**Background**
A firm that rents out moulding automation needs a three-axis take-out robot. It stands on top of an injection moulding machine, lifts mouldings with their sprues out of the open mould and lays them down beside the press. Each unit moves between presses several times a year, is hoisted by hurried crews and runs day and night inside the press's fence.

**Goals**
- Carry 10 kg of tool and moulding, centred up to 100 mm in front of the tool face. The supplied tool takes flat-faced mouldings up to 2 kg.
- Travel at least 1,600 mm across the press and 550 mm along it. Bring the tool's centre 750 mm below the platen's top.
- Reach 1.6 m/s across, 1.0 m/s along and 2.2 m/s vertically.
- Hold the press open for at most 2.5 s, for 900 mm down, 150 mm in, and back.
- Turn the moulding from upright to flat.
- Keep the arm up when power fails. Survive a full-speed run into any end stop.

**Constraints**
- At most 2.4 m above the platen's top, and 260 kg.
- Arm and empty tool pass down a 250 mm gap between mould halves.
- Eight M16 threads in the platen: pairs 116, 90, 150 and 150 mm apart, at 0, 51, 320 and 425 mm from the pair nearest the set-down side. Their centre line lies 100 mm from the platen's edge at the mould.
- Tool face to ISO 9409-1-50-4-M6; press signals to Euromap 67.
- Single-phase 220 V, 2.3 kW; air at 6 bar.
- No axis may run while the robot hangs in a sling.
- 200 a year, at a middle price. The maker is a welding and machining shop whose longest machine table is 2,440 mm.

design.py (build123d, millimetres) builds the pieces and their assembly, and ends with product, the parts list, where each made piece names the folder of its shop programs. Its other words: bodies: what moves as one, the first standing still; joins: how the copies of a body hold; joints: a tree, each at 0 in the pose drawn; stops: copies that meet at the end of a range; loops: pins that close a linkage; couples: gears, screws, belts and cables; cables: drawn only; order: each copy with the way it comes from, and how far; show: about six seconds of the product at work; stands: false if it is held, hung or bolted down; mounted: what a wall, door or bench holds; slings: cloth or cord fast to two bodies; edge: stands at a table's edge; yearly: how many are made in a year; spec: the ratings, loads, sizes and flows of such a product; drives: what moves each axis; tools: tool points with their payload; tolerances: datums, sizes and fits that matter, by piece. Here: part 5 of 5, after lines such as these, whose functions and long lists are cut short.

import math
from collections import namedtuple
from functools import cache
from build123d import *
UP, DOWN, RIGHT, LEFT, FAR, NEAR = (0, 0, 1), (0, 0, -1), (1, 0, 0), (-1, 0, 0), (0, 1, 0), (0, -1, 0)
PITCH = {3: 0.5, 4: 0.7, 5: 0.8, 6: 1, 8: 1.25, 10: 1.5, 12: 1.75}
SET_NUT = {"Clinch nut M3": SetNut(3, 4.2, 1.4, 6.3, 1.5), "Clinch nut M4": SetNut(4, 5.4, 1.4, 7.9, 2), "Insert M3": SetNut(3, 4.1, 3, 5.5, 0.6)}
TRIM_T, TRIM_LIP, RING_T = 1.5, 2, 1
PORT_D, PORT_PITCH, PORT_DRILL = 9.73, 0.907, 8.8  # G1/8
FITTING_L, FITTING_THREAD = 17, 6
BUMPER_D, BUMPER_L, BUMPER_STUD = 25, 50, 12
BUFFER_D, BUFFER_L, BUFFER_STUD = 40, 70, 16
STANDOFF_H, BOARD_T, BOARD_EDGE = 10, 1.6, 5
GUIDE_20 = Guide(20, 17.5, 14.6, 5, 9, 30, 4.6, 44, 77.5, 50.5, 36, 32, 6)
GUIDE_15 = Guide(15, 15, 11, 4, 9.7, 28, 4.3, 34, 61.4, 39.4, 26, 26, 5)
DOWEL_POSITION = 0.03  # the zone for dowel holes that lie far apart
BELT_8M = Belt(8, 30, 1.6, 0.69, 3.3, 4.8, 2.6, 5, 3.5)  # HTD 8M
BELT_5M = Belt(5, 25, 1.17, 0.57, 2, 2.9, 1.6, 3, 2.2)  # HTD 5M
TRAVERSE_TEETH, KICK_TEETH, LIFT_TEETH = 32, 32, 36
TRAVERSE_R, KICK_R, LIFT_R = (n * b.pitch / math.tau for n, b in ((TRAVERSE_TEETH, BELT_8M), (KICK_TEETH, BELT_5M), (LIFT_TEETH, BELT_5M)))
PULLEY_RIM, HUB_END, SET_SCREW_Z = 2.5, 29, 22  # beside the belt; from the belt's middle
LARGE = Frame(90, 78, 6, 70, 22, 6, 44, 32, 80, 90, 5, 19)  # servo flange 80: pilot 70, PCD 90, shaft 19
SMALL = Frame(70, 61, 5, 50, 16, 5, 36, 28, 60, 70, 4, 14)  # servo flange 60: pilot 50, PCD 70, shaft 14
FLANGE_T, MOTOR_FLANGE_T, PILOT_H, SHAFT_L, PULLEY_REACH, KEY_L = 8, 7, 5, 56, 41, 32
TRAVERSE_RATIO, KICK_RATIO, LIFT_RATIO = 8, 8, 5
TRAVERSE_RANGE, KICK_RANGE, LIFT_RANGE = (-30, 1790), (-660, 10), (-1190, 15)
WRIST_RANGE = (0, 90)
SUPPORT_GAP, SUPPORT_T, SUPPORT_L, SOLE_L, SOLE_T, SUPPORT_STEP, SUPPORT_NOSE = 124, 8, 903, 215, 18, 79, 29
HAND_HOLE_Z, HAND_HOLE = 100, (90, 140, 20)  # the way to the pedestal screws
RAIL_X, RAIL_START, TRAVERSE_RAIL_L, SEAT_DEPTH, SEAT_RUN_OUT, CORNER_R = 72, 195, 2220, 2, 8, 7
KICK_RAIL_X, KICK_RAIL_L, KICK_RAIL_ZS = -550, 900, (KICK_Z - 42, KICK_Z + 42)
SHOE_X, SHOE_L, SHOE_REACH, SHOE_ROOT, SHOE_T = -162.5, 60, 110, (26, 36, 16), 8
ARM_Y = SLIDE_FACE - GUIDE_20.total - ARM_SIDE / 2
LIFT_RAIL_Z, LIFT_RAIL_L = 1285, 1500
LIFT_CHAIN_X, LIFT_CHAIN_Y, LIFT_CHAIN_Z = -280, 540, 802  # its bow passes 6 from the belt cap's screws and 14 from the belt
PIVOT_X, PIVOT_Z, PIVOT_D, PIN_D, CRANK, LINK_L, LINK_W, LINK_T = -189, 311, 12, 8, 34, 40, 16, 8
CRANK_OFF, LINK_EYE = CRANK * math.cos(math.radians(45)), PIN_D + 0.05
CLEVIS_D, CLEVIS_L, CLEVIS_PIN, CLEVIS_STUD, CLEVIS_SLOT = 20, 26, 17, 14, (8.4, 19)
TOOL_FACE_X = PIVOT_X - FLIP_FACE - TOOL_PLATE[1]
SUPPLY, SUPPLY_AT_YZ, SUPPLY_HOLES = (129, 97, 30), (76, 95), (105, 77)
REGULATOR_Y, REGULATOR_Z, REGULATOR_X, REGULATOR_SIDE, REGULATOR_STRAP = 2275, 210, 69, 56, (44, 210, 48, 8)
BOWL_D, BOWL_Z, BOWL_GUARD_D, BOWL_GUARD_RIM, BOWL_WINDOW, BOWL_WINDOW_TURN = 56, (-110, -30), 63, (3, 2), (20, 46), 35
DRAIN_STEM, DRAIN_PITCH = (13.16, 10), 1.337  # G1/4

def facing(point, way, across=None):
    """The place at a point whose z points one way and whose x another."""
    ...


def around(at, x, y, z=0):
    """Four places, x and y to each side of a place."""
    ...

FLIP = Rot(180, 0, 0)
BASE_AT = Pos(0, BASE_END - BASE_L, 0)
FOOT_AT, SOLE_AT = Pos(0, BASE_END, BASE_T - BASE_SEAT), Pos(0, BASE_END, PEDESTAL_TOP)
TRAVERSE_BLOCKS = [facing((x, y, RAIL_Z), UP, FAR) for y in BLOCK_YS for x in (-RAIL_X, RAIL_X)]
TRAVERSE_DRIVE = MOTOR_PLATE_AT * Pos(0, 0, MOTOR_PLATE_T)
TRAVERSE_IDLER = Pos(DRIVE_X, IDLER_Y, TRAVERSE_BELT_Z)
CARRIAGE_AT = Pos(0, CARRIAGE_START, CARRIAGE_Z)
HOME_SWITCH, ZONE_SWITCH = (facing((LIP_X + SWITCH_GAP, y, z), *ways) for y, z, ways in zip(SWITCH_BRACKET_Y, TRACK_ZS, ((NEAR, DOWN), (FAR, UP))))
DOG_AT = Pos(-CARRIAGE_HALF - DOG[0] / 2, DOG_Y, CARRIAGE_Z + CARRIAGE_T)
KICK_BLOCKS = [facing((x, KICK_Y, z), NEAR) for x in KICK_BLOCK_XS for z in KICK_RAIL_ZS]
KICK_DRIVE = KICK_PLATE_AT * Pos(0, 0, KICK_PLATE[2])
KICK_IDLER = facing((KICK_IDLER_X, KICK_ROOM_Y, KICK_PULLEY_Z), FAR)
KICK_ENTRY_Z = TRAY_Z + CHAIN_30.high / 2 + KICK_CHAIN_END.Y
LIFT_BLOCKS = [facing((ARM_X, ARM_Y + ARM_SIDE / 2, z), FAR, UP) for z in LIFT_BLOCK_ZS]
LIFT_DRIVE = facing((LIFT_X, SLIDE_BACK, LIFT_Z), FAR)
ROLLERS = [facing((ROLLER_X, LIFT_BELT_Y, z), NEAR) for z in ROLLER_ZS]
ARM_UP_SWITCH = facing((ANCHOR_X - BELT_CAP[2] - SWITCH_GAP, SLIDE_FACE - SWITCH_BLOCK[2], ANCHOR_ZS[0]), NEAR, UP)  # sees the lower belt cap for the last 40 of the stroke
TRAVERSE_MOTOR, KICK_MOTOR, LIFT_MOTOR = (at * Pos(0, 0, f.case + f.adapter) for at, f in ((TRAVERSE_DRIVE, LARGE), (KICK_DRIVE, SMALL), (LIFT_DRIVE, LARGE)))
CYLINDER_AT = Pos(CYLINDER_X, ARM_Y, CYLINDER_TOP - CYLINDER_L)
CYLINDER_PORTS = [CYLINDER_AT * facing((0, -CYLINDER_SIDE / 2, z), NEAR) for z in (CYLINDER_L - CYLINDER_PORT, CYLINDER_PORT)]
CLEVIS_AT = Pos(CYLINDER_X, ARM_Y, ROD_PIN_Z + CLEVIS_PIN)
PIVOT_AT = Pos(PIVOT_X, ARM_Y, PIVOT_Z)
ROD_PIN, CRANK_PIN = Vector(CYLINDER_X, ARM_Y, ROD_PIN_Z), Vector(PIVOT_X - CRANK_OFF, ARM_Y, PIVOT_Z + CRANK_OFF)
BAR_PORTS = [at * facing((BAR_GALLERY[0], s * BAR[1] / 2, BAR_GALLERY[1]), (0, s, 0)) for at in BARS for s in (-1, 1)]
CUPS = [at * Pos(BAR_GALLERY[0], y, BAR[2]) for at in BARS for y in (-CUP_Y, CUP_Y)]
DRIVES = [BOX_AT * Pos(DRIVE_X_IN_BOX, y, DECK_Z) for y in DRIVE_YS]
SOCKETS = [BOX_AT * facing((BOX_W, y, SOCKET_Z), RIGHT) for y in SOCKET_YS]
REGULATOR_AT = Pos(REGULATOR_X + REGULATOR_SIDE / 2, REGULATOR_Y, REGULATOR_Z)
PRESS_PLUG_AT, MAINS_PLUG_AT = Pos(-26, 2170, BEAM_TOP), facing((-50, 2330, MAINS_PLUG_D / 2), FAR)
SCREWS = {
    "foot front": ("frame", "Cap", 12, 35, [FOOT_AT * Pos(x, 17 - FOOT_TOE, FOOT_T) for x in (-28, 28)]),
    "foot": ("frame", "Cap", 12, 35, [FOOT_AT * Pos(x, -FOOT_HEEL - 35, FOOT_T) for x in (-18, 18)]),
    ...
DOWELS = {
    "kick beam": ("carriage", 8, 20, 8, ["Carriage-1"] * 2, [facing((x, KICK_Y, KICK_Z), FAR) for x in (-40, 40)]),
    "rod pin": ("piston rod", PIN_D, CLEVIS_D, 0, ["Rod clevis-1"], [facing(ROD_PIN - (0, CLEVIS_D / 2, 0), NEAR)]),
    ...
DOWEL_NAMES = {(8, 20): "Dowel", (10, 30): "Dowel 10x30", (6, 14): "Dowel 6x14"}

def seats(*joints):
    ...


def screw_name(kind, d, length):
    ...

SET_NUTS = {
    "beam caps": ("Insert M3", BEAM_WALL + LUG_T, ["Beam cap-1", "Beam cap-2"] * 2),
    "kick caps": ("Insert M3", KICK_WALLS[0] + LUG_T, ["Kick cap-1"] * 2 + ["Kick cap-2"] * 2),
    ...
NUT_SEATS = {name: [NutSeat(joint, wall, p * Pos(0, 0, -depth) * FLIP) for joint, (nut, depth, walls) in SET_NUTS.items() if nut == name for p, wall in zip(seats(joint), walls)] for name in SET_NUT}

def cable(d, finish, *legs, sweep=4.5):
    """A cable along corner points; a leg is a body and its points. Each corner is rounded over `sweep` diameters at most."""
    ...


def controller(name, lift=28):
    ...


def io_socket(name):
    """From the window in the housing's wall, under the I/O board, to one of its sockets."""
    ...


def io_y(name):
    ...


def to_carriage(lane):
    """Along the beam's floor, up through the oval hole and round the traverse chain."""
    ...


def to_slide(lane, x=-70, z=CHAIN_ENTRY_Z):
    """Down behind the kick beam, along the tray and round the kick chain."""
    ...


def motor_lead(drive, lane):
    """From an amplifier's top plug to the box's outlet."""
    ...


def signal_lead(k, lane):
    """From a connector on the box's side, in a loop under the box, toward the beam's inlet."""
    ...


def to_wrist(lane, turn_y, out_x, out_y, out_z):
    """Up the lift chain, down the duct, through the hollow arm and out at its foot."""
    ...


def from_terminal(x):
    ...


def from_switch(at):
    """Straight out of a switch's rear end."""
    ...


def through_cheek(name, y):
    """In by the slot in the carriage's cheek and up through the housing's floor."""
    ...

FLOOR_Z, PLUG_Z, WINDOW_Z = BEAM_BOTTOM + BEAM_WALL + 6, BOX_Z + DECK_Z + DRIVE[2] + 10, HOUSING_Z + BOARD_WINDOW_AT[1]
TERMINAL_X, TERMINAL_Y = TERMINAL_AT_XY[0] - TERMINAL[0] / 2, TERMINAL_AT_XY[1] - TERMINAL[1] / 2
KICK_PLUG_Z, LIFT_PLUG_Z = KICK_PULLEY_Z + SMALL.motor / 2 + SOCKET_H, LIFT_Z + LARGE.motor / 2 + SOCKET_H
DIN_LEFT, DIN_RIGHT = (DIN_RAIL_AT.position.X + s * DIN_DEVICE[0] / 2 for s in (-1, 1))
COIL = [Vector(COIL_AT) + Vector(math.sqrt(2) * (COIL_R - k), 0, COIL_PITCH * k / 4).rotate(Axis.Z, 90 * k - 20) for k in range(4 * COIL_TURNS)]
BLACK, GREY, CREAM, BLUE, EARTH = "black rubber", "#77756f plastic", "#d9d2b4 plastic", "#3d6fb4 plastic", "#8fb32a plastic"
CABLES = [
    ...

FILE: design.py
    cable(8, GREY, motor_lead(1, -21), *to_carriage(-21), *to_slide(650), ("slide", (-268, 650, KICK_ENTRY_Z), (-268, 654, LIFT_PLUG_Z))),
    cable(6, CREAM, signal_lead(1, -13), *to_carriage(-13), *to_slide(662), ("slide", (-265, 662, KICK_ENTRY_Z), (-244, 709, 815), (-244, 709, LIFT_PLUG_Z)), sweep=7),
    cable(6, CREAM, signal_lead(2, 10), *to_carriage(10), ("carriage", (10, io_y("bus"), WINDOW_Z), *io_socket("bus")), sweep=7),
    cable(6, GREY, ("carriage", *io_socket("slide")[::-1], (20, io_y("slide"), WINDOW_Z)), *to_slide(638, -80, WINDOW_Z), ("slide", (TERMINAL_X, 638, KICK_ENTRY_Z))),
    # switches
    cable(4, GREY, ("carriage", *from_switch(HOME_SWITCH), (166, 425, 384), (148, 352, 445), (136, 378, 525), (138, 432, 590), *through_cheek("home", 466)), sweep=15),
    cable(4, GREY, ("carriage", *from_switch(ZONE_SWITCH), (160, 400, 352), (146, 330, 415), (140, 335, 505), (128, 402, 522), (144, 440, 585), *through_cheek("zone", 474)), sweep=15),
    cable(4, GREY, ("carriage", (SHOE_X, 607.5, 620), (SHOE_X, 612, 596), (-83, 612, 596), (-83, 612, 740), (-40, io_y("kick"), WINDOW_Z), *io_socket("kick"))),
    cable(4, GREY, ("slide", from_switch(ARM_UP_SWITCH)[0], (-288, 464.5, 560), (-288, 488, 598), (-288, 488, 812), (-290, 516, 812), (-300, 524, 788), (-300, 590, 788), (-218, 600, 808), (-218, TERMINAL_Y, 808))),
    cable(4, GREY, from_terminal(-219), *to_wrist(LIFT_CHAIN_X - 18, 425, -201, 430, 543), ("arm", (-201, 392, 543), (-201, 392, 510), (-245, 392, 510), (-273, 392, 480), (-273, 430, 480), (-253.75, 430, 480))),
    cable(4, GREY, from_terminal(-211), *to_wrist(LIFT_CHAIN_X - 12, 429.5, -196, 430, 543), ("arm", (-196, 387, 543), (-196, 387, 510), (-245, 387, 510), (-278, 387, 433), (-278, 444, 433), (-253.75, 444, 433))),
    # air and vacuum
    cable(8, CREAM, ("frame", (97, 2305, 215), (97, 2420, 215), (-30, 2490, 250), (-30, 2490, 322)), *to_carriage(-30), *to_slide(627), ("slide", (TERMINAL_X, 627, KICK_ENTRY_Z))),
    cable(6, BLUE, from_terminal(-198), *to_wrist(LIFT_CHAIN_X - 3, 435, -201, 440, 556), ("arm", (-201, 357, 556), (-216, 357, 491.8), (-216, 396.25, 491.8))),
    cable(6, BLUE, from_terminal(-186), *to_wrist(LIFT_CHAIN_X + 6, 442, -193, 440, 556), ("arm", (-193, 347, 556), (-216, 347, 409.2), (-216, 396.25, 409.2))),
    cable(6, BLUE, from_terminal(-172), *to_wrist(LIFT_CHAIN_X + 15, 449, -185, 440, 556), ("arm", (-185, 330, 556), (-175, 310, 322)), ("wrist", (-220, 280, 311), (-263, 295, 364), (-263, 349, 364))),

    cable(6, BLUE, ("wrist", (-263, 525, 364), (-263, 570, 364), (-263, 570, 258), (-263, 525, 258))),
    cable(13, BLACK, ("press plug", (-26, 2224, 507.5), (-26, 2290, 507.5), *COIL, (110, 2320, 600)), ("frame", (190, 2250, 300), (140, 2150, -2), (275, 2140, -2), (215, 2260, 250), (160, 2572, 260), (160, 2572, 368)), sweep=8),
    cable(13, BLACK, ("frame", (-50, 2425, 28), (-50, 2500, 28), (170, 2380, 200)), ("press plug", (150, 2360, 530), (0, 2370, 560), (0, 2460, 560), (165, 2445, 545)), ("frame", (150, 2440, 215), (160, 2620, 225), (160, 2620, 368)), sweep=8),
    # inside the control box
    *[cable(d, finish, ("frame", *points)) for d, finish, *points in (
        (3, EARTH, (164, 2620, 368), (164, 2620, 395), (194, 2636, 395), (194, 2636, 363), (194, 2612, 363)),  # earth
        (3, EARTH, (194, 2612, 363), (194, 2628, 363), (203, 2628, 420), (203, 2590, 500), (128, 2575, 582), (104.5, 2565, 582), (104.5, 2565, 566)),  # on to the chassis
        (3, EARTH, (104.5, 2565, 566), (104.5, 2565, 586), (104.5, 2531, 586), (0, 2531, 586), (0, 2531, 456)),  # to the frame
        (3, EARTH, (104.5, 2565, 566), (104.5, 2565, 578), (142, 2545, 545), (120, 2550, 597.5), (120, 2584, 597.5)),  # to the lid, with slack
        (6, BLACK, (159, 2620, 368), (159, 2620, 420), (165, 2801, 420)),  # mains to isolator
        (6, BLACK, (158, 2801, 430), (158, 2778, 430), (158, 2778, 555), (DIN_RIGHT, 2778, 555)),  # isolator to breaker
        (6, BLACK, (DIN_LEFT, 2782, 560), (-46, 2782, 560), (-46, 2568, 560), (30, 2568, 560), (30, 2568, 359)),  # breaker to filter
        (6, BLACK, (44, 2584, 359), (44, 2584, 550), (-36, 2584, 550), (-36, 2688, 550), (DIN_LEFT, 2688, 550)),  # filter to first contactor
        (6, BLACK, (DIN_RIGHT, 2688, 555), (87, 2688, 555), (87, 2734, 555), (DIN_RIGHT, 2734, 555)),  # to second contactor
        *[(5, BLACK, (DIN_LEFT, 2722 + 12 * k, 530), (-70, 2722 + 12 * k, 530), (-78, at.position.Y, 496), (-78, at.position.Y, PLUG_Z)) for k, at in enumerate(DRIVES)],  # to amplifiers
        (4, BLACK, (56, 2582, 359), (56, 2582, 513), (168, 2582, 513), (168, 2582, 425), (168, 2560, 425)),  # filter to fuse
        (4, BLACK, (160, 2560, 425), (160, 2576, 425), (160, 2576, 486), (92, 2576, 486), (92, 2576, 464.5)),  # fuse to supply
        (4, BLUE, (92, 2625, 464.5), (92, 2625, 494), (92, 2566, 494), (140, 2566, 494), *controller("supply")[::-1]),  # 24 V
        (4, BLUE, (80, 2590, 464.5), (80, 2590, 540), (80, 2674, 540), (DIN_RIGHT, 2674, 540)),  # 24 V for the brake, through both contactors
        (4, BLUE, (DIN_LEFT, 2702, 540), (-25, 2702, 540), (-25, 2750, 540), (DIN_LEFT, 2750, 540)),
        (4, BLUE, (DIN_RIGHT, 2750, 540), (82, 2750, 540), (82, 2808, 540), (82, 2808, 492), (2, 2720, 492), (2, 2720, PLUG_Z)),
        (4, BLACK, (-66, 2720, PLUG_Z), (-66, 2720, 514), (-83, 2595, 514), (-83, 2595, 484)),  # braking resistor
        *[(5, BLACK, (x, y, PLUG_Z), (x, y, 486), (x, 2720, 486), (x, 2720, PLUG_Z)) for x, y in ((10, 2658), (17, 2782))],  # DC link
        (4, GREY, *controller("drives"), (140, 2672, 384), (65, 2672, 384)),  # CANopen
        *[(4, GREY, (65, y + 14, 420), (84, y + 14, 420), (84, y + 48, 420), (65, y + 48, 420)) for y in (2658, 2720)],
        *[(5, GREY, (65, DRIVES[k].position.Y, 378), (115, DRIVES[k].position.Y, 378), (175, SOCKETS[n].position.Y, 378), (201, SOCKETS[n].position.Y, 378)) for k, n in ((0, 0), (1, 1), (2, 3))],  # encoders
        (4, GREY, *controller("bus"), (175, 2746, 378), (201, 2746, 378)),
        (4, GREY, (162, 2801, 500), (162, 2787, 500), (162, 2787, 566), (94, 2787, 566), (94, 2655, 566), (DIN_RIGHT, 2655, 566)),  # to the safety relay: stop button
        (4, GREY, (158, 2540, 381), (158, 2556, 381), (118, 2562, 381), (118, 2562, 504), (84, 2562, 504), (84, 2562, 532), (84, 2605, 532), (DIN_RIGHT, 2605, 532)),  # pendant
        (5, GREY, (160, 2572, 368), (160, 2572, 400), (114, 2574, 400), (114, 2574, 502), (83, 2574, 502), (83, 2574, 552), (83, 2618, 552), (DIN_RIGHT, 2618, 552)),  # press
        (4, GREY, (127, 2831, 560), (127, 2794, 560), (80, 2794, 561), (80, 2632, 561), (DIN_RIGHT, 2632, 561)),  # fence
        (4, GREY, *controller("safety", 20), (132, 2774, 546), (93, 2774, 546), (93, 2645, 546), (DIN_RIGHT, 2645, 546)),  # controller
        *[(4, GREY, (DIN_LEFT, 2626 - 10 * k, 522), (-30 - 6 * k, 2626 - 10 * k, 522), (-30 - 6 * k, at.position.Y, 522), (-30 - 6 * k, at.position.Y, PLUG_Z)) for k, at in enumerate(DRIVES)],  # safe torque off
        (3, BLUE, (DIN_LEFT, 2658, 566), (-23, 2658, 566), (-23, 2682, 566), (DIN_LEFT, 2682, 566)),  # contactor coils and mirror contacts
        (3, BLUE, (DIN_LEFT, 2650, 566), (-29, 2650, 566), (-29, 2728, 566), (DIN_LEFT, 2728, 566)),
        (4, BLUE, *controller("fan", 18), (130, 2801, 550), (8, 2801, 550), (8, 2818, 550)),
        *[(4, BLUE, *controller("panel", 36), (x + 4, y + 18, z), (x, y, z)) for x, y, z in ((132, 2542, 523), (132, 2542, 503), (164, 2560, 475))],  # lamps, buzzer
        (4, GREY, *controller("pendant"), (186, 2596, 440), (186, 2590, 392), (158, 2558, 381), (158, 2540, 381)),
        (5, GREY, *controller("press", 34), (146, 2630, 410), (160, 2572, 408), (160, 2572, 368)),
    )],
]


# ================================================================ pieces
def made(material, finish, *names, **more):
    return {name: {"folder": name.lower().replace(" ", "_"), "material": material, "finish": finish, **more} for name in names}


def bought(name, material, finish, grams, *threads, **more):
    return {"bought": name, "material": material, "finish": finish, "grams": grams, **({"threads": list(threads)} if threads else {}), **more}


def thread(at, d, length, male=False, pitch=None):
    """A thread that runs down from a place."""
    ends = [[round(v, 3) for v in (at * Pos(0, 0, z)).position] for z in (0, -length)]
    return {"male": male, "d": d, "pitch": pitch or PITCH[d], "from": ends[0], "to": ends[1]}


def barrel(d, pitch, length):
    return thread(Location(), d, length, True, pitch)


def nut_thread(d, pitch, length):
    return thread(FLIP, d, length, False, pitch)


def guide_pieces(axis, guide, length, per_metre, block_grams):
    name = f"profile rail linear guide, size {guide.width}, {length} long"
    holes = [thread(at, guide.screw, guide.deep) for at in around(Location(), guide.along / 2, guide.across / 2, guide.total)]
    return {f"{axis} rail": bought(name, HARD_STEEL, "#57524f paint", round(per_metre * length)), f"{axis} block": bought(name, HARD_STEEL, "steel", block_grams, *holes)}


def drive_pieces(axis, frame, motor, ratio, belt, teeth, grams):
    """Servo motor, planetary reducer, key and pulley; grams of stator, rotor, case, adapter, output, input and pulley."""
    reducer, top = f"planetary reducer {ratio}:1, frame {frame.flange}", frame.case + frame.adapter
    corners = around(Location(), *[frame.circle / 2 / math.sqrt(2)] * 2, top)
    return {
        f"{axis} stator": bought(motor, "steel", "#aeaca2 paint", grams[0]),
        f"{axis} rotor": bought(motor, "steel", "steel", grams[1]),
        f"{axis} encoder": bought(motor, "PA6-GF30", "#3b3b3d plastic", frame.motor),
        f"{axis} reducer": bought(reducer, "steel", "#6f6353 paint", grams[2]),
        f"{axis} adapter": bought(reducer, ALUMINIUM, "black paint", grams[3], *[thread(at, frame.motor_screw, 12) for at in corners]),
        f"{axis} output": bought(reducer, HARD_STEEL, "steel", grams[4]),
        f"{axis} input": bought(reducer, HARD_STEEL, "steel", grams[5], thread(facing((0.75, frame.motor_shaft / 2 + 4.5, top - 14), LEFT), 4, 11)),
        f"{axis} key": bought(f"parallel key DIN6885 A {frame.key} x {frame.key} x {KEY_L}", "steel C45", "steel", round(frame.key**2 * 0.24)),
        f"{axis} pulley": bought(f"timing pulley HTD {belt.pitch}M-{belt.width}, {teeth} teeth, bore {frame.shaft} with keyway", ALUMINIUM, "aluminium", grams[6],
                                 thread(facing((-frame.shaft, 0, SET_SCREW_Z), LEFT), 5, (frame.shaft - frame.key) / 2)),
    }


def screw_piece(kind, d, length):
    if kind == "Standoff":
        return bought(f"hexagon standoff M{d} x {STANDOFF_H}, male-female", "brass C360", "brass", d - 1, barrel(d, PITCH[d], length), thread(Pos(0, 0, STANDOFF_H), d, 7))
    return {"bought": f"{dict(Cap='ISO4762 M', Button='ISO7380 M', Hex='ISO4017 M', Set='ISO4026 M', Tapping='TAPPING ')[kind]}{d}x{length}"}


PLATE, SHEET, ALUMINIUM, HARD_STEEL = "mild steel S235", "steel DC01", "aluminium 6061-T6", "bearing steel 100Cr6"
WHITE, YELLOW, DARK, ANODISED = "#e6e3d8 paint", "#d9a22e plastic", "#2a2b2e paint", "dark grey anodised aluminium"
LIFT_SERVO = "AC servo motor 220 V 1000 W, 3.2 Nm, 3000 rpm (4500 at most), flange 80, with multi-turn absolute encoder and 24 V brake 4 Nm"
CYLINDER, REGULATOR, CUP = "compact cylinder ISO 21287, 63 x 50, with air cushions at both ends and two reed switches 24 V", "air filter regulator G1/4, 10 bar, with gauge and bowl guard", "bellows suction cup 40 with G1/8 fitting"

PIECES = {
    **made(PLATE, "#4a423d paint", "Base plate"),
    **made("cast iron", WHITE, "Pedestal"),
    **made(PLATE, WHITE, "Support sole", "Support cheek", "Support soffit", "Support back",
           "Box gusset", "Box plate", "Box doubler", "Traverse beam", "Tension lug", "Housing floor", "Lid bar", "Motor plate"),
    **made(PLATE, "zinc steel", "Tensioner", "Regulator strap"),
    **made(SHEET, "zinc steel", "Home flag", "Zone flag"),
    **made(SHEET, WHITE, "Housing", "Housing side", "Housing shelf", "Cover bracket", "Box tub", "Box front", "Box back", "Box lid"),
    **made(SHEET, "#6d6f70 paint", "Housing lid", "Valve hood", "Valve tray", "Flag strip"),
    **made(SHEET, DARK, "Pulley guard", "Guard roof", "Switch bracket", "Chain trough", "Duct wall", "Duct upper rim", "Duct lower rim", "Duct strap", "Chain tray"),
    **made("galvanised steel DX51D", "zinc steel", "Chassis", "DIN shelf"),
    **made("aluminium A356", WHITE, "Carriage"),
    **made("aluminium 6063-T6", WHITE, "Kick beam"),
    **made("aluminium 6063-T6", DARK, "Arm"),
    **made(ALUMINIUM, "aluminium", "Stop block", "Switch block", "Kick motor plate", "Belt shoe", "Belt cap", "Belt anchor", "Suction bar", "Tool plate"),
    **made(ALUMINIUM, ANODISED, "Belt hanger", "Traverse clamp", "Arm cap", "Arm foot", "Wrist head", "Wrist cheek", "Wrist stop bar", "Flip block"),
    **made(ALUMINIUM, "black anodised aluminium", "Slide plate", "Buffer block", "Traverse dog"),
    **made("steel C45", "blackened steel", "Idler axle", "Roller axle", "Roller", "Idler spacer", "Traverse sleeve", "Kick sleeve", "Roller sleeve"),
    **made("steel C45", "blackened steel", "Rod clevis", threads=[thread(Pos(0, 0, CLEVIS_STUD), 10, CLEVIS_STUD - 3, True)]),
    **made("phosphor bronze", "phosphor bronze", "Wrist link"),
    **made("ABS", YELLOW, "Beam cap", "Kick cap", "Cover"),
    **made("PC", "#34393c plastic", "Box window"),
    **made("FR4", "green", "Controller board", "IO board"),
    **guide_pieces("Traverse", GUIDE_20, TRAVERSE_RAIL_L, 2.21, 300),
    **guide_pieces("Kick", GUIDE_15, KICK_RAIL_L, 1.45, 180),
    **guide_pieces("Lift", GUIDE_20, LIFT_RAIL_L, 2.21, 300),
    **drive_pieces("Traverse", LARGE, "AC servo motor 220 V 750 W, 2.4 Nm, 3000 rpm, flange 80, with multi-turn absolute encoder", TRAVERSE_RATIO, BELT_8M, TRAVERSE_TEETH, (1900, 700, 1500, 300, 700, 180, 480)),
    **drive_pieces("Kick", SMALL, "AC servo motor 220 V 400 W, 1.27 Nm, 3000 rpm, flange 60, with multi-turn absolute encoder", KICK_RATIO, BELT_5M, KICK_TEETH, (950, 330, 800, 140, 330, 110, 160)),
    **drive_pieces("Lift", LARGE, LIFT_SERVO, LIFT_RATIO, BELT_5M, LIFT_TEETH, (2100, 800, 1500, 300, 700, 180, 210)),
    "Lift brake": bought(LIFT_SERVO, "steel", "black paint", 700),
    "Traverse idler": bought("toothed idler pulley HTD 8M-30, 32 teeth, bored for two 6004", ALUMINIUM, "aluminium", 330),
    "Kick idler": bought("toothed idler pulley HTD 5M-25, 32 teeth, bored for two 6001", ALUMINIUM, "aluminium", 105),
    "Traverse belt": bought("open timing belt HTD 8M-30, polyurethane with steel cords, 4800 long", "TPU", "#dcd9c8 plastic", 750, flexible=True),
    "Kick belt": bought("open timing belt HTD 5M-25, polyurethane with steel cords, 2210 long", "TPU", "#dcd9c8 plastic", 200, flexible=True),
    **{name: bought("open timing belt HTD 5M-25, polyurethane with high-flex steel cords, 1620 long", "TPU", "#dcd9c8 plastic", grams, flexible=True)
       for name, grams in (("Lift belt", 113), ("Lift belt loop", 16), ("Lift belt tail", 11))},  # the three stretches of one belt
    "Traverse chain": bought("energy chain 76 x 28, pitch 42, bend radius 75, 34 links, with strain-relief end brackets", "PA6", "#2b2b2d plastic", 720, flexible=True),
    "Kick chain": bought("energy chain 66 x 24, pitch 30, 27 links, with strain-relief end brackets", "PA6", "#2b2b2d plastic", 330, flexible=True),
    "Lift chain": bought("energy chain 76 x 28, pitch 42, bend radius 75, 25 links, with strain-relief end brackets", "PA6", "#2b2b2d plastic", 530, flexible=True),
    **{f"{ring} ring {size}": {"bought": f"BEARING {size}"} for ring in ("Inner", "Outer") for size in (6004, 6001, 6002)},
    "Idler circlip": bought("shaft circlip DIN 471 20 x 1.2", "spring steel", "blackened steel", 1.2, flexible=True),
    "Roller circlip": bought("shaft circlip DIN 471 15 x 1", "spring steel", "blackened steel", 0.7, flexible=True),
    "Bumper": bought("polyurethane bumper 25 x 50, 95 Shore A, with M6 stud", "TPU", YELLOW, 34, barrel(6, PITCH[6], BUMPER_STUD)),
    "Buffer": bought("polyurethane bumper 40 x 70, 90 Shore A, with M8 stud", "TPU", "black plastic", 118, barrel(8, PITCH[8], BUFFER_STUD)),
    "Bush": bought("flanged plain bush 12 x 14 x 12, flange 20 x 1, self-lubricating polymer", "PA6", "#3b3b3d plastic", 0.9),
    **{name: {"bought": f"ISO2338 {d}x{length}"} for (d, length), name in DOWEL_NAMES.items()},
    "Crank pin": bought("ground pin 8 h8 x 65, to ISO 2338", "steel", "steel", 25),
    "Pivot pin": bought("ground pin 12 h8 x 95, to ISO 2338", "steel", "steel", 84),
    **{name: bought(sold_as, material, finish, grams, thread(Pos(0, 0, size.high), size.d, size.high + size.shank)) for (name, size), (sold_as, material, finish, grams) in zip(SET_NUT.items(), (
        ("self-clinching nut M3, hole 4.2", "steel", "zinc steel", 0.4), ("self-clinching nut M4, hole 5.4", "steel", "zinc steel", 0.7),
        ("knurled heat-set insert M3 with flange", "brass C360", "brass", 0.3)))},
    "Earth stud": bought("weld stud ISO 13918 PT M5 x 10", "steel", "copper", 1.6, thread(Pos(0, 0, 10), 5, 10 - RING_T, True)),
    "Beam grommet": bought("edge grommet strip for 8 mm, 340 long", "rubber EPDM", "black rubber", 9, flexible=True),
    "Housing grommet": bought("edge grommet strip for 2.5 mm, 243 long", "rubber EPDM", "black rubber", 4, flexible=True),
    "Nut M5": {"bought": "ISO4032 M5"},
    "Nut M6": {"bought": "ISO4032 M6"},
    "Nut M8": {"bought": "ISO4032 M8"},
    "Washer M6": {"bought": "ISO7089 M6"},
    "Wrist cylinder": bought(CYLINDER, ALUMINIUM, "aluminium", 695, *[thread(CYLINDER_AT.inverse() * at, PORT_D, 7.5, pitch=PORT_PITCH) for at in CYLINDER_PORTS]),
    "Piston rod": bought(CYLINDER, "steel", "chrome", 133, nut_thread(10, PITCH[10], 16)),
    "Reed switch": bought(CYLINDER, "PA6", "black plastic", 2),
    "Tube fitting": bought("push-in fitting G1/8-6 with sealing ring", "brass C360", "chrome", 14, barrel(PORT_D, PORT_PITCH, FITTING_THREAD)),
    "Port plug": bought("blanking screw G1/8 with seal", "brass C360", "chrome", 6, barrel(PORT_D, PORT_PITCH, FITTING_THREAD)),
    "Cup fitting": bought(CUP, "brass C360", "chrome", 12, barrel(PORT_D, PORT_PITCH, 7.5)),
    "Suction cup": bought(CUP, "silicone", "#3d6fb4 plastic", 6.6, flexible=True),
    "Valve terminal": bought("valve terminal 24 V 3 W: 5/2 double solenoid valve with exhaust throttles, vacuum ejector, vacuum switch, sensor inputs", ALUMINIUM, "aluminium", 520),
    "Regulator": bought(REGULATOR, ALUMINIUM, "#8c8c88 paint", 380, thread(Pos(0, 0, 30), 30, 10, pitch=1.5), thread(Pos(0, 0, -20), 46, 10, pitch=1.5),
                        *[thread(REGULATOR_AT.inverse() * at * Pos(0, 0, -REGULATOR_STRAP[3]), 5, 10) for at in seats("regulator")]),
    "Regulator knob": bought(REGULATOR, "acetal (POM)", "#3b3b3d plastic", 110, thread(Pos(0, 0, 30), 30, 10, True, 1.5)),
    "Regulator bowl": bought(REGULATOR, "PC", "#8f9098 plastic", 110, thread(Pos(0, 0, -20), 46, 10, True, 1.5), thread(Pos(0, 0, BOWL_Z[0]), *DRAIN_STEM, True, DRAIN_PITCH)),
    "Bowl guard": bought(REGULATOR, "PA6", "#2b2b2d plastic", 45),
    "Condensate drain": bought("automatic float drain G1/4, 10 bar, with test button", "aluminium A380", "#3a403d paint", 430, thread(Location(), DRAIN_STEM[0], DRAIN_STEM[1] + 2, pitch=DRAIN_PITCH)),
    "Proximity switch": bought("inductive proximity sensor 24 V, 17 x 30, range 5 on all metals (factor 1)", "PBT-GF30", "#3b3b3d plastic", 15),
    "Motor plug": bought("flying plug and socket, keyed and latched", "PA6", "white plastic", 7),
    "Kick amplifier": bought("AC servo drive 220 V 400 W, 2.8 A, 8.4 A peak, CANopen, safe torque off, DC link terminals", ALUMINIUM, "#3b3b3d plastic", 1000),
    "Lift amplifier": bought("AC servo drive 220 V 1000 W, 6 A, 18 A peak, CANopen, safe torque off, DC link terminals, brake output", ALUMINIUM, "#3b3b3d plastic", 1400),
    "Traverse amplifier": bought("AC servo drive 220 V 750 W, 4.5 A, 13.5 A peak, CANopen, safe torque off, DC link terminals", ALUMINIUM, "#3b3b3d plastic", 1300),
    "Line filter": bought("mains line filter 250 V 16 A", "steel", "zinc steel", 220),
    "Braking resistor": bought("braking resistor 50 ohm 200 W, aluminium clad", ALUMINIUM, "aluminium", 480),
    "Power supply": bought("enclosed power supply 24 V 108 W, 4.5 A, 129 x 97 x 30", ALUMINIUM, "aluminium", 340, *[thread(at * FLIP, 3, 4) for at in around(Location(), SUPPLY_HOLES[0] / 2, SUPPLY_HOLES[1] / 2)]),
    "DIN rail": bought("DIN rail EN 60715 35 x 7.5, 200 long", "steel", "zinc steel", 70),
    "Breaker": bought("miniature circuit breaker 2-pole 230 V C16", "PA6", "white plastic", 230),
    "Contactor": bought("contactor 3-pole 18 A with mirror contact, coil 24 V 4 W", "PA6", "#8c8c88 plastic", 350),
    "Safety relay": bought("configurable safety relay 24 V 4 W, PL e: 16 inputs, 4 semiconductor outputs with delay, 2 safety contacts", "PA6", YELLOW, 380),
    "Fan": bought("fan 80 x 25, 24 V 2 W", "PBT-GF30", "black plastic", 80),
    "Grommet": bought("cable entry grommet 76 x 24 for three cables", "rubber EPDM", "black rubber", 30),
    "Earth terminal": bought("ring terminal M5 for the earth wire", "copper", "zinc steel", 2),
    "Lamp": bought("LED panel lamp 8 mm, 24 V 0.3 W", "PC", "black plastic", 4, barrel(8, 0.75, 22)),
    "Lamp nut": bought("panel nut M8 x 0.75", "brass C360", "chrome", 1.4, nut_thread(8, 0.75, 3)),
    "Buzzer": bought("panel buzzer 22 mm, 24 V 0.5 W", "PA6", "black plastic", 25, barrel(22, 1, 40)),
    "Fuse holder": bought("panel fuse holder 22 mm with fuse 250 V 4 A", "PA6", "black plastic", 30, barrel(22, 1, 40)),
    "Pendant socket": bought("panel socket 22 mm, 12 poles, keyed", "PA6", "black plastic", 22, barrel(22, 1, 20)),
    "Panel nut": bought("panel nut M22 x 1", "PA6", "black plastic", 1.5, nut_thread(22, 1, 5)),
    "Stop button": bought("emergency stop button 22 mm, two normally closed contacts, 24 V 2 A", "PA6", "#c0281e plastic", 60, barrel(22, 1, 44)),
    "Isolator": bought("rotary main switch 22 mm, 2-pole 230 V 20 A", "PA6", "#c0281e plastic", 80, barrel(22, 1, 44)),
    "Signal connector": bought("circular connector 16 mm, socket with keyed plug", "zinc", "black plastic", 35, barrel(16, 1, 14)),
    "Connector nut": bought("panel nut M16 x 1", "brass C360", "chrome", 5, nut_thread(16, 1, 4)),
    "Cable gland": bought("cable gland M25 with strain relief", "PA6", "black plastic", 20, barrel(25, 1.5, 10)),
    "Gland nut": bought("lock nut M25 x 1.5", "PA6", "black plastic", 3, nut_thread(25, 1.5, 6)),
    "Press plug": bought("heavy-duty plug, 50 poles, Euromap 67", "aluminium A380", "#77787a paint", 420),
    "Mains plug": bought("mains plug IEC 60309 230 V 16 A with earth", "PA6", "#2f5fa8 plastic", 170),
    **{screw_name(*entry[1:4]): screw_piece(*entry[1:4]) for entry in SCREWS.values()},
}


# ================================================================ bodies, joins and order
def one(*names):
    return [f"{name}-1" for name in names]


def some(name, *numbers):
    return [f"{name}-{n}" for n in numbers]


def screws(joint):
    """The copies of one joint's screws."""
    names, size = list(SCREWS), SCREWS[joint][1:4]
    before = len(seats(*[other for other in names[:names.index(joint)] if SCREWS[other][1:4] == size]))
    return some(screw_name(*size), *range(before + 1, before + 1 + len(seats(joint))))


def dowels(joint):
    """The copies of one joint's dowels."""
    names, size = list(DOWELS), DOWELS[joint][1:3]
    before = sum(len(DOWELS[other][5]) for other in names[:names.index(joint)] if DOWELS[other][1:3] == size)
    return some(DOWEL_NAMES[size], *range(before + 1, before + 1 + len(DOWELS[joint][5])))


def drive_case(axis):
    return one(*[f"{axis} {part}" for part in ("reducer", "adapter", "stator", "encoder")])


BODIES = {
    "frame": [],
    "carriage": one("Carriage", "Belt hanger", "Traverse dog", "Housing", "Housing side", "Housing floor", "Housing shelf", "Housing lid", "Cover", "IO board", "Kick beam",
                    "Kick motor plate", "Kick belt", "Chain tray", "Nut M6", "Kick sleeve") + drive_case("Kick") + some("Traverse block", 1, 2, 3, 4)
    + some("Proximity switch", 1, 2, 3) + some("Stop block", 1, 4) + ["Bumper-1", "Switch bracket-1", "Housing grommet-1"] + some("Nut M5", 9, 10)
    + [copy for name in ("Traverse clamp", "Lid bar", "Cover bracket", "Kick cap", "Kick rail", "Inner ring 6001", "Idler spacer", "Nut M5") for copy in some(name, 1, 2)],
    "slide": one("Slide plate", "Belt shoe", "Belt cap", "Lift brake", "Pulley guard", "Guard roof", "Valve tray", "Valve hood", "Chain trough", "Switch block", "Valve terminal", "Kick chain", "Lift chain", "Lift belt loop") + drive_case("Lift")
    + some("Kick block", 1, 2, 3, 4) + some("Stop block", 2, 3) + some("Buffer block", 3, 4) + some("Buffer", 3, 4) + ["Bumper-2", "Proximity switch-4"] + some("Inner ring 6002", 1, 2, 3, 4) + some("Nut M5", 5, 6, 7, 8)
    + [copy for name in ("Lift block", "Roller axle", "Roller sleeve", "Roller circlip") for copy in some(name, 1, 2)],
    "arm": one("Arm", "Lift rail", "Arm cap", "Arm foot", "Lift belt", "Lift belt tail", "Duct wall", "Duct upper rim", "Duct lower rim", "Duct strap",
               "Wrist cylinder", "Wrist head", "Wrist stop bar") + some("Belt cap", 2, 3)
    + some("Nut M5", 3, 4) + some("Washer M6", 1, 2, 3, 4) + [copy for name in ("Nut M8", "Belt anchor", "Reed switch", "Tube fitting", "Wrist cheek", "Bush") for copy in some(name, 1, 2)],
    "wrist": one("Flip block", "Pivot pin", "Crank pin", "Tool plate", "Port plug") + some("Suction bar", 1, 2) + some("Tube fitting", 3, 4, 5) + some("Cup fitting", 1, 2, 3, 4) + some("Suction cup", 1, 2, 3, 4),
    "piston rod": one("Piston rod", "Rod clevis"),
    "link": one("Wrist link"),
    **{f"{axis.lower()} pulley": one(f"{axis} pulley", f"{axis} output", f"{axis} key") for axis in ("Traverse", "Kick", "Lift")},
    **{f"{axis.lower()} rotor": one(f"{axis} rotor", f"{axis} input") for axis in ("Traverse", "Kick", "Lift")},
    "traverse idler": one("Traverse idler") + some("Outer ring 6004", 1, 2),
    "kick idler": one("Kick idler") + some("Outer ring 6001", 1, 2),
    "lower roller": ["Roller-1"] + some("Outer ring 6002", 1, 2),
    "upper roller": ["Roller-2"] + some("Outer ring 6002", 3, 4),
    "press plug": one("Press plug"),
}
for screwed_joint, (its_body, *_) in SCREWS.items():
    BODIES[its_body] += screws(screwed_joint)
for dowelled_joint, (its_body, *_) in DOWELS.items():
    BODIES[its_body] += dowels(dowelled_joint)
NUT_COPIES = {f"{name}-{n}": seat for name, its_seats in NUT_SEATS.items() for n, seat in enumerate(its_seats, 1)}
for nut_copy, its_seat in NUT_COPIES.items():
    BODIES[SCREWS[its_seat.joint][0]].append(nut_copy)


def joined(how, first, *others):
    return [[other, first, how] for other in others]


JOINS = [
    *[join for cheek in some("Support cheek", 1, 2) for join in joined("weld", cheek, *one("Traverse beam", "Support sole", "Support soffit", "Support back"))],
    *[join for gusset in some("Box gusset", 1, 2) for join in joined("weld", gusset, *one("Traverse beam", "Box plate"))],
    *joined("weld", "Traverse beam-1", "Tension lug-1", "Support back-1"),
    *joined("weld", "Housing-1", *one("Housing side", "Housing floor", "Housing shelf"), *some("Lid bar", 1, 2), *some("Cover bracket", 1, 2)),
    *joined("weld", "Duct wall-1", "Duct upper rim-1", "Duct lower rim-1"), *joined("weld", "Duct upper rim-1", "Duct strap-1"),
    *joined("weld", "Pulley guard-1", "Guard roof-1"),
    *joined("weld", "Box tub-1", "Box front-1", "Box back-1", "Box doubler-1"), *joined("weld", "Box lid-1", "Earth stud-1"),
    *[[copy, seat.wall, "crimp"] for copy, seat in NUT_COPIES.items()],  # nuts are clinched in cold, inserts are melted in
    *joined("press", "Traverse idler-1", *some("Outer ring 6004", 1, 2)),
    *joined("press", "Kick idler-1", *some("Outer ring 6001", 1, 2)),
    *joined("press", "Roller-1", *some("Outer ring 6002", 1, 2)),
    *joined("press", "Roller-2", *some("Outer ring 6002", 3, 4)),
    *[[copy, holder, "press"] for joint, entry in DOWELS.items() for copy, holder in zip(dowels(joint), entry[4])],
    *[[f"Idler spacer-{n}", f"Inner ring 6001-{n}", "press"] for n in (1, 2)],
    *[[f"Bush-{n}", f"Wrist cheek-{n}", "press"] for n in (1, 2)],
    *[[f"Roller circlip-{n}", f"Roller axle-{n}", "snap"] for n in (1, 2)],
    *joined("snap", "Idler axle-1", "Idler circlip-1"),
    *joined("snap", "DIN rail-1", "Breaker-1", "Safety relay-1", *some("Contactor", 1, 2)),
    *[[f"{axis} input-1", f"{axis} rotor-1", "clamp"] for axis in ("Traverse", "Kick", "Lift")],
]


def put(copies, way=None, travel=400):
    return {"put": [copies] if isinstance(copies, str) else copies, **({"from": [round(v, 4) for v in way], "travel": travel} if way else {})}


def steer(copies, *path):
    return {"put": copies, "path": [list(move) for move in path]}


def threaded(*copies):
    return {"put": list(copies), "in_place": "threaded"}


def drive_in(*joints, reach=2):
    """Each joint's screws go in along their own axis."""
    return [put(screws(joint), seats(joint)[0].z_axis.direction, SCREWS[joint][3] + reach) for joint in joints]


def group(name, way, travel, *steps):
    return [{"group": name, "steps": list(steps)}, put("@" + name, way, travel)]


def with_nuts(wall):
    """A wall, and the nuts that are set into it before it is fitted."""
    nuts = {joint: [copy for copy, seat in NUT_COPIES.items() if seat[:2] == (joint, wall)] for joint in SET_NUTS}
    return [put(wall), *[put(copies, -seats(joint)[0].z_axis.direction, 10) for joint, copies in nuts.items() if copies]]


def nutted(wall, way):
    return group(wall.lower(), way, 400, *with_nuts(wall))


def bearing(size, n, way):
    return put([f"Inner ring {size}-{n}", f"Outer ring {size}-{n}"], way, 40)


def reducer(axis, way=None):
    return put(one(f"{axis} reducer", f"{axis} adapter", f"{axis} output", f"{axis} input"), way)


def servo(axis, way, *more):
    return [put(one(f"{axis} stator", f"{axis} rotor", f"{axis} encoder", *more), way), *drive_in(f"{axis.lower()} motor", f"{axis.lower()} hub", reach=140)]


def stop(n, way, point):
    return group(f"stop {n}", way, 60, put(f"Stop block-{n}"), put(f"Bumper-{n}", point, 20))


def pin(joint, first=0, last=None):
    """A joint's dowels are pressed in along their own axis."""
    return put(dowels(joint)[first:last], DOWELS[joint][5][first].z_axis.direction, 40)


def buffer(n, joint, way, point):
    first = 2 * ((n - 1) % 2)
    return group(f"buffer {n}", way, 60, put(f"Buffer block-{n}"), pin(joint, first, first + 2), put(f"Buffer-{n}", point, 20))


ORDER = [
    # the welded beam on its pedestal
    put("Base plate-1"), pin("foot"),
    *group("pedestal", UP, 100, put("Pedestal-1"), pin("pedestal")),
    *drive_in("foot front", "foot", reach=120),
    *group("column", UP, 600,
           put("Traverse beam-1"), put(some("Support cheek", 1, 2), DOWN), put(one("Support soffit", "Support back", "Tension lug") + some("Box gusset", 1, 2), DOWN),
           put("Support sole-1", DOWN), put("Box plate-1", FAR)),
    steer(screws("pedestal"), (0, 0, HAND_HOLE_Z), (0, SOLE_L, 0)),
    # traverse drive
    *group("traverse idler", RIGHT, 120, put("Traverse idler-1"), bearing(6004, 1, DOWN), put("Traverse sleeve-1", UP), bearing(6004, 2, UP), put("Idler axle-1", DOWN), put("Idler circlip-1", UP, 20)),
    put("Tensioner-1", DOWN, 40), *drive_in("idler axle", "traverse tension"),
    put(some("Traverse rail", 1, 2), UP), *drive_in("traverse rails"), put(some("Traverse block", 3, 4), NEAR, 620), put(some("Traverse block", 1, 2), NEAR, 420),
    *group("traverse drive", UP, 200, put("Motor plate-1"), reducer("Traverse", UP), *drive_in("traverse reducer"), put("Traverse key-1", LEFT), put("Traverse pulley-1", DOWN),
           *drive_in("traverse pulley"), *servo("Traverse", UP)),
    *drive_in("motor plate"), threaded("Traverse belt-1"),
    put("Flag strip-1", DOWN, 100), *drive_in("flag strip"), put(one("Home flag", "Zone flag"), DOWN, 100), *drive_in("home flag", "zone flag"),
    *buffer(1, "traverse stops", LEFT, FAR), *buffer(2, "traverse stops", LEFT, NEAR), *drive_in("traverse stops"),
    # carriage and kick beam
    *group("carriage", UP, 400, put("Carriage-1"), pin("kick beam"), pin("dog"), *drive_in("deck blank")), *drive_in("carriage front", "carriage", "carriage rear"),
    put("Belt hanger-1", UP, 200), *drive_in("hanger"), put(some("Traverse clamp", 1, 2), RIGHT), *drive_in("traverse clamps"),
    *group("switches", RIGHT, 100, put("Switch bracket-1"), put("Proximity switch-1", NEAR), put("Proximity switch-2", FAR), *drive_in("home switch", "zone switch")), *drive_in("switch bracket"),
    put("Traverse dog-1", LEFT), *drive_in("dog"),
    *group("kick beam", FAR, 200,
           put("Kick beam-1"),
           *group("kick idler", UP, 100, put("Kick idler-1"), bearing(6001, 1, NEAR), put("Kick sleeve-1", FAR), bearing(6001, 2, FAR), put("Idler spacer-1", NEAR), put("Idler spacer-2", FAR)),
           *drive_in("kick idler"), put(some("Kick rail", 1, 2), NEAR), *drive_in("kick rails"),  # each rail is clamped against its rib
           *group("kick drive", UP, 200, put("Kick motor plate-1"), reducer("Kick", FAR), *drive_in("kick reducer"), put("Kick key-1", LEFT), put("Kick pulley-1", NEAR),
                  *drive_in("kick pulley"), *servo("Kick", FAR)),
           *drive_in("kick plate"), put("Stop block-4", FAR), *drive_in("kick jack"), put("Nut M6-1", FAR), *drive_in("kick tension"),
           put("Proximity switch-3", FAR), *drive_in("kick switch"), put("Chain tray-1", FAR), *drive_in("tray")),
    *drive_in("kick beam", reach=200),
    # slide and arm
    put(some("Kick block", 1, 2, 3, 4), LEFT, 1000),  # the blocks find their places on the rails before the plate is screwed to them
    *group("slide", NEAR, 300,
           put("Slide plate-1"), put(some("Roller axle", 1, 2), NEAR), *drive_in("roller axles"), put(some("Lift block", 1, 2), NEAR), *drive_in("lift blocks"),
           *stop(2, FAR, RIGHT), put("Stop block-3", FAR), *drive_in("kick dogs"),
           reducer("Lift", FAR), *drive_in("lift reducer"), put("Lift key-1", LEFT, 10), put("Lift pulley-1", NEAR), *drive_in("lift pulley"), *servo("Lift", FAR, "Lift brake")),
    *drive_in("kick blocks"),
    *[step for n in (1, 2) for step in group(f"roller {n}", NEAR, 60, put(f"Roller-{n}"), bearing(6002, 2 * n - 1, FAR), put(f"Roller sleeve-{n}", NEAR), bearing(6002, 2 * n, NEAR))],
    put(some("Roller circlip", 1, 2), NEAR, 20),
    put("Belt shoe-1", UP), *drive_in("shoe"), threaded("Kick belt-1"), put("Belt cap-1", UP), *drive_in("kick belt"),
    *stop(1, NEAR, RIGHT), *drive_in("kick stop"), *buffer(3, "lift stops", NEAR, UP), *buffer(4, "lift stops", NEAR, DOWN), *drive_in("lift stops"),
    *group("arm", UP, 400, put("Arm-1"), pin("lower anchor"), put("Lift rail-1", FAR), *drive_in("lift rail"), put("Arm cap-1", UP), *drive_in("arm cap")),
    put(some("Belt anchor", 1, 2), LEFT), put(some("Washer M6", 1, 2, 3, 4), LEFT), *drive_in("anchors", "lift tension"), threaded(*one("Lift belt", "Lift belt loop", "Lift belt tail")), put(some("Belt cap", 2, 3), LEFT), *drive_in("lift belt"),
    put("Switch block-1", NEAR), put("Proximity switch-4", NEAR), *drive_in("arm up switch"),
    put("Arm foot-1", DOWN, 100), *drive_in("arm foot"),
    # wrist and tool
    put(one("Wrist cylinder", "Piston rod") + some("Reed switch", 1, 2), DOWN, 150),
    *group("rod end", DOWN, 100, put("Rod clevis-1"), put("Wrist link-1", DOWN, 100), pin("rod pin")),
    *group("wrist", DOWN, 150,
           put("Wrist head-1"), pin("cheeks", 0, 2), pin("cheeks", 2), put("Nut M8-1", DOWN), *drive_in("upright stop"),
           *group("near cheek", NEAR, 60, put("Wrist cheek-1"), put("Bush-1", FAR)), *group("far cheek", FAR, 60, put("Wrist cheek-2"), put("Bush-2", NEAR)),
           *group("stop bar", RIGHT, 60, put("Wrist stop bar-1"), put("Nut M8-2", LEFT), *drive_in("level stop")), *drive_in("near cheek", "far cheek")),
    *drive_in("cylinder"),
    *group("flip block", LEFT, 100, put("Flip block-1"), pin("tool plate")), put("Pivot pin-1", NEAR), *drive_in("pivot pin"), put("Crank pin-1", NEAR), *drive_in("crank pin"),
    put("Tool plate-1", LEFT), *drive_in("tool plate"),
    *[step for n in (1, 2) for step in group(f"suction bar {n}", LEFT, 100, put(f"Suction bar-{n}"), pin("suction bars", 2 * n - 2, 2 * n))], *drive_in("suction bars"),
    put(some("Tube fitting", 1, 2, 3) + one("Port plug"), NEAR), put(some("Tube fitting", 4, 5), FAR),
    *[put([f"Cup fitting-{n}", f"Suction cup-{n}"], LEFT) for n in (1, 2, 3, 4)],
    # valves, chains and covers
    put("Chain trough-1", UP), *drive_in("trough"), *group("guard", NEAR, 200, put("Pulley guard-1"), put("Guard roof-1", UP)), *drive_in("guard"),
    *group("duct", NEAR, 200, put("Duct wall-1"), put(one("Duct upper rim", "Duct lower rim"), FAR), put("Duct strap-1", FAR)), *drive_in("duct", "strap"),
    threaded("Lift chain-1"), *drive_in("lift chain", "chain to duct"), put(some("Nut M5", 3, 4), FAR, 40), steer(some("Nut M5", 7, 8), (0, 15, 0), (0, 0, 200)),
    *nutted("Valve tray-1", FAR), *drive_in("valve box"), put("Valve terminal-1", UP), *drive_in("terminal"),
    threaded("Kick chain-1"), *drive_in("kick chain", "chain to slide"), put(some("Nut M5", 1, 2), DOWN, 40), steer(some("Nut M5", 5, 6), (15, 0, 0), (0, 0, 200)),
    put("Valve hood-1", UP), *drive_in("hood left", "hood right"),
    *group("housing", UP, 400, *with_nuts("Housing-1"), put(one("Housing floor", "Housing shelf") + some("Lid bar", 1, 2), LEFT), put("Housing side-1", LEFT),
           *nutted("Cover bracket-1", RIGHT), *nutted("Cover bracket-2", RIGHT), put("Housing grommet-1", RIGHT, 60)),
    *drive_in("housing"), threaded("Traverse chain-1"), *drive_in("traverse chain", "chain to housing", "io posts"), steer(some("Nut M5", 9, 10), (0, 15, 0), (0, 0, 400)),
    put("IO board-1", RIGHT), *drive_in("io board"),
    put("Housing lid-1", UP), *drive_in("housing lid"), put("Cover-1", RIGHT), *drive_in("cover top", "cover bottom"),
    *nutted("Kick cap-1", LEFT), *nutted("Kick cap-2", RIGHT), *drive_in("kick caps"),
    *nutted("Beam cap-1", NEAR), {"group": "far cap", "steps": with_nuts("Beam cap-2")}, steer(["@far cap"], (0, 20, 0), (0, 0, 150)), *drive_in("beam caps"),
    put("Beam grommet-1", DOWN, 120), put(some("Motor plug", 1, 2), UP),
    # control box and air
    *group("box", FAR, 400,
           *with_nuts("Box tub-1"), put("Box doubler-1", NEAR), *nutted("Box front-1", NEAR), *nutted("Box back-1", FAR),
           *drive_in("chassis posts"), put("Earth terminal-1", UP), *drive_in("earth"), put("Nut M5-11", DOWN),
           put(some("Cable gland", 1, 2), DOWN, 100), put(some("Gland nut", 1, 2), UP)),
    steer(screws("box") + ["Grommet-1", "Earth terminal-3"], (0, 60, 0), (0, 0, 300)), steer(screws("frame earth"), (0, 60, 0), (0, 0, 300)),
    *group("chassis", UP, 400,
           *with_nuts("Chassis-1"), put("Earth terminal-2", RIGHT), *drive_in("chassis earth"), put("Nut M5-12", LEFT), put("Power supply-1", LEFT), *drive_in("supply"),
           put(one("Kick amplifier", "Lift amplifier", "Traverse amplifier", "Line filter", "Braking resistor"), UP), *drive_in("servo drives", "filter and resistor"),
           *nutted("DIN shelf-1", LEFT), *drive_in("din shelf"), put("DIN rail-1", UP), *drive_in("din rail", "controller posts"), put("Controller board-1", RIGHT), *drive_in("controller")),
    *drive_in("chassis"), put(one("Breaker", "Safety relay") + some("Contactor", 1, 2), UP, 150),
    steer(["Fan-1"], (0, -20, 0), (0, 0, 150)), *drive_in("fan"),
    put("Pendant socket-1", NEAR, 60), steer(["Panel nut-3"], (0, 22, 0), (0, 0, 300)),
    put(some("Lamp", 1, 2) + one("Buzzer", "Fuse holder"), NEAR, 60), put(some("Lamp nut", 1, 2) + some("Panel nut", 1, 2), FAR, 42),
    put(one("Stop button", "Isolator"), FAR), put(some("Panel nut", 4, 5), NEAR, 50),
    put(some("Signal connector", 1, 2, 3, 4), RIGHT), put(some("Connector nut", 1, 2, 3, 4), LEFT, 20),
    put("Signal connector-5", FAR), put("Connector nut-5", NEAR, 20),
    put("Box window-1", RIGHT), *drive_in("window"),
    *group("box lid", UP, 200, put("Box lid-1"), put("Earth stud-1", DOWN), put("Earth terminal-4", DOWN), put("Nut M5-13", DOWN)), *drive_in("box lid"),
    *group("air unit", RIGHT, 200, put("Regulator strap-1"), put(one("Regulator", "Regulator knob", "Regulator bowl", "Bowl guard"), RIGHT), *drive_in("regulator"),
           put("Condensate drain-1", DOWN, 20)), *drive_in("regulator strap"),
    put("Press plug-1", UP), put("Mains plug-1", LEFT),
]


def hinge(name, on, at, **more):
    return {"name": name, "type": "hinge", "on": on, "moves": name, "at": [round(v, 4) for v in at.position], "axis": [round(v) for v in at.z_axis.direction], **more}


def slide(name, on, moves, at, axis, travel, **more):
    return {"name": name, "type": "slide", "on": on, "moves": moves, "at": [round(v, 4) for v in at.position], "axis": list(axis), "range": list(travel), **more}


def belt_drive(axis, radius, ratio, clamp, belt):
    """The belt ties the pulley to the slide, the reducer ties the rotor to the pulley."""
    name = axis.lower()
    return [{"follows": f"{name} pulley", "drive": name, "ratio": math.degrees(1 / radius), "between": [f"{axis} pulley-1", clamp], "belt": belt},
            {"follows": f"{name} rotor", "drive": f"{name} pulley", "ratio": ratio, "between": one(f"{axis} input", f"{axis} output"), "unit": True}]


def close_holes(at, joint, depth):
    """A joint's dowel holes in the piece at `at`: reamed in one set-up of the mill, to a close position."""
    return {"features": [{"at": [round(v, 3) for v in (at.inverse() * p * Pos(0, 0, depth)).position], "position": DOWEL_POSITION} for p in DOWELS[joint][5]]}


product = {
    "name": "Three-axis servo take-out robot for an injection moulding machine",
    "yearly": 200,
    "pieces": PIECES,
    "bodies": BODIES,
    "joins": JOINS,

    "joints": [
        slide("traverse", "frame", "carriage", TRAVERSE_BLOCKS[0], FAR, TRAVERSE_RANGE),
        slide("kick", "carriage", "slide", KICK_BLOCKS[0], RIGHT, KICK_RANGE),
        slide("lift", "slide", "arm", LIFT_BLOCKS[0], UP, LIFT_RANGE),
        hinge("wrist", "arm", facing(PIVOT_AT.position, NEAR), range=list(WRIST_RANGE)),
        slide("piston", "arm", "piston rod", CLEVIS_AT, DOWN, (0, 2 * CRANK_OFF)),
        hinge("link", "piston rod", facing(ROD_PIN, NEAR)),
        hinge("traverse pulley", "frame", TRAVERSE_DRIVE), hinge("traverse rotor", "frame", TRAVERSE_MOTOR), hinge("traverse idler", "frame", TRAVERSE_IDLER),
        hinge("kick pulley", "carriage", KICK_DRIVE), hinge("kick rotor", "carriage", KICK_MOTOR), hinge("kick idler", "carriage", KICK_IDLER),
        hinge("lift pulley", "slide", LIFT_DRIVE), hinge("lift rotor", "slide", LIFT_MOTOR), hinge("lower roller", "slide", ROLLERS[0]), hinge("upper roller", "slide", ROLLERS[1]),
        slide("press plug", "frame", "press plug", PRESS_PLUG_AT, UP, (0, 520), loose=True),  # lies on the beam until it is plugged into the press
    ],
    "loops": [{"between": ["link", "wrist"], "at": list(CRANK_PIN), "axis": list(NEAR)}],
    "stops": [{"joint": joint, "at": at, "between": [a, b]} for joint, at, a, b in (
        ("traverse", TRAVERSE_RANGE[0], "Traverse dog-1", "Buffer-1"), ("traverse", TRAVERSE_RANGE[1], "Traverse dog-1", "Buffer-2"),
        ("kick", KICK_RANGE[0], "Stop block-3", "Bumper-1"), ("kick", KICK_RANGE[1], "Bumper-2", "Carriage-1"),
        ("lift", LIFT_RANGE[0], "Arm cap-1", "Buffer-3"), ("lift", LIFT_RANGE[1], "Arm foot-1", "Buffer-4"),
        ("wrist", WRIST_RANGE[0], "Flip block-1", *screws("upright stop")), ("wrist", WRIST_RANGE[1], "Flip block-1", *screws("level stop")))],
    "couples": [
        *belt_drive("Traverse", TRAVERSE_R, TRAVERSE_RATIO, "Belt hanger-1", "Traverse belt-1"),
        *belt_drive("Kick", KICK_R, KICK_RATIO, "Belt shoe-1", "Kick belt-1"),
        *belt_drive("Lift", LIFT_R, LIFT_RATIO, "Lift belt-1", "Lift belt loop-1"),
        *[{"follows": f"{axis.lower()} idler", "drive": f"{axis.lower()} pulley", "between": one(f"{axis} idler", f"{axis} pulley"), "belt": f"{axis} belt-1"} for axis in ("Traverse", "Kick")],
        *[{"follows": name, "drive": "lift", "between": [f"Roller-{n}", run], "friction": True} for n, name, run in ((1, "lower roller", "Lift belt tail-1"), (2, "upper roller", "Lift belt-1"))],
    ],
    "slings": [["Traverse chain-1", "frame", "carriage"], ["Kick chain-1", "carriage", "slide"], ["Lift chain-1", "slide", "arm"]],  # they roll link by link
    # Rated is motor torque x ratio x 0.94 / pulley radius; the amplifiers limit the peaks of kick and lift to what their belts bear.
    # With the payload, traverse needs 350 N at 4 m/s2, kick 260 N at 5 m/s2 and lift 560 N at 10 m/s2; the brake holds 740 N against 240.
    # The wrist has 6 bar on its piston, at the crank's shortest lever; the payload, centred at most 100 before the flange, asks 35 Nm while the arm speeds upward.
    # Belts and slides lie open: the robot works inside the press's fence, whose gate is wired to the safety relay.
    "drives": [
        {"joint": "traverse", "by": one("Traverse stator", "Traverse rotor"), "rated": 440, "peak": 1320, "speed": 1600},
        {"joint": "kick", "by": one("Kick stator", "Kick rotor"), "rated": 370, "peak": 750, "speed": 1000},
        {"joint": "lift", "by": one("Lift stator", "Lift rotor"), "rated": 520, "peak": 1000, "speed": 2200, "brake": True},
        {"joint": "wrist", "by": one("Wrist cylinder", "Piston rod"), "rated": 36, "peak": 39, "speed": 180},
    ],
    "tools": [{"on": "Tool plate-1", "at": [TOOL_FACE_X, ARM_Y, PIVOT_Z], "payload_kg": 10}],  # tool and moulding; the four cups of this tool take a moulding of 2 kg
    "tolerances": {"Base plate": close_holes(BASE_AT, "foot", -5), "Pedestal": close_holes(FOOT_AT, "foot", 5),
                   "Carriage": close_holes(CARRIAGE_AT, "dog", -5), "Traverse dog": close_holes(DOG_AT, "dog", 5)},
    "cables": CABLES,
    "order": ORDER,
    "show": [
        {"move": {"traverse": 1450, "kick": -300}, "seconds": 1.3},  # over the open mould
        {"move": {"lift": -900}, "seconds": 0.7},
        {"move": {"kick": -450}, "seconds": 0.4},  # the cups take the moulding
        {"move": {"kick": -300}, "seconds": 0.4},
        {"move": {"lift": 0}, "seconds": 0.7},
        {"move": {"traverse": 0, "wrist": 90}, "seconds": 1.3},
        {"move": {"lift": -700}, "seconds": 0.7},  # sets it down
        {"move": {"lift": 0}, "seconds": 0.7},
        {"move": {"kick": 0, "wrist": 0}, "seconds": 0.6},
    ],
    "stands": False,
    "mounted": ["Base plate-1"],
    "edge": [-1, 0, 100],  # the platen's edge: the arm goes down beside it
    "spec": {"grams": 220000,
             "volts": 220, "watts": 2300,
             "loads": [{"on": "Tool plate-1", "newtons": 200, "way": list(DOWN)}],  # the payload while the arm speeds upward
             # the cups' air is a vacuum, 0.8 bar under the room's
             "flows": [{"of": "air", "bar": 0.8, "in": list((BAR_PORTS[0] * Pos(0, 0, -2)).position), "out": list((cup * Pos(0, 0, 8)).position), "bore": 3.5} for cup in CUPS[:2]]},
}
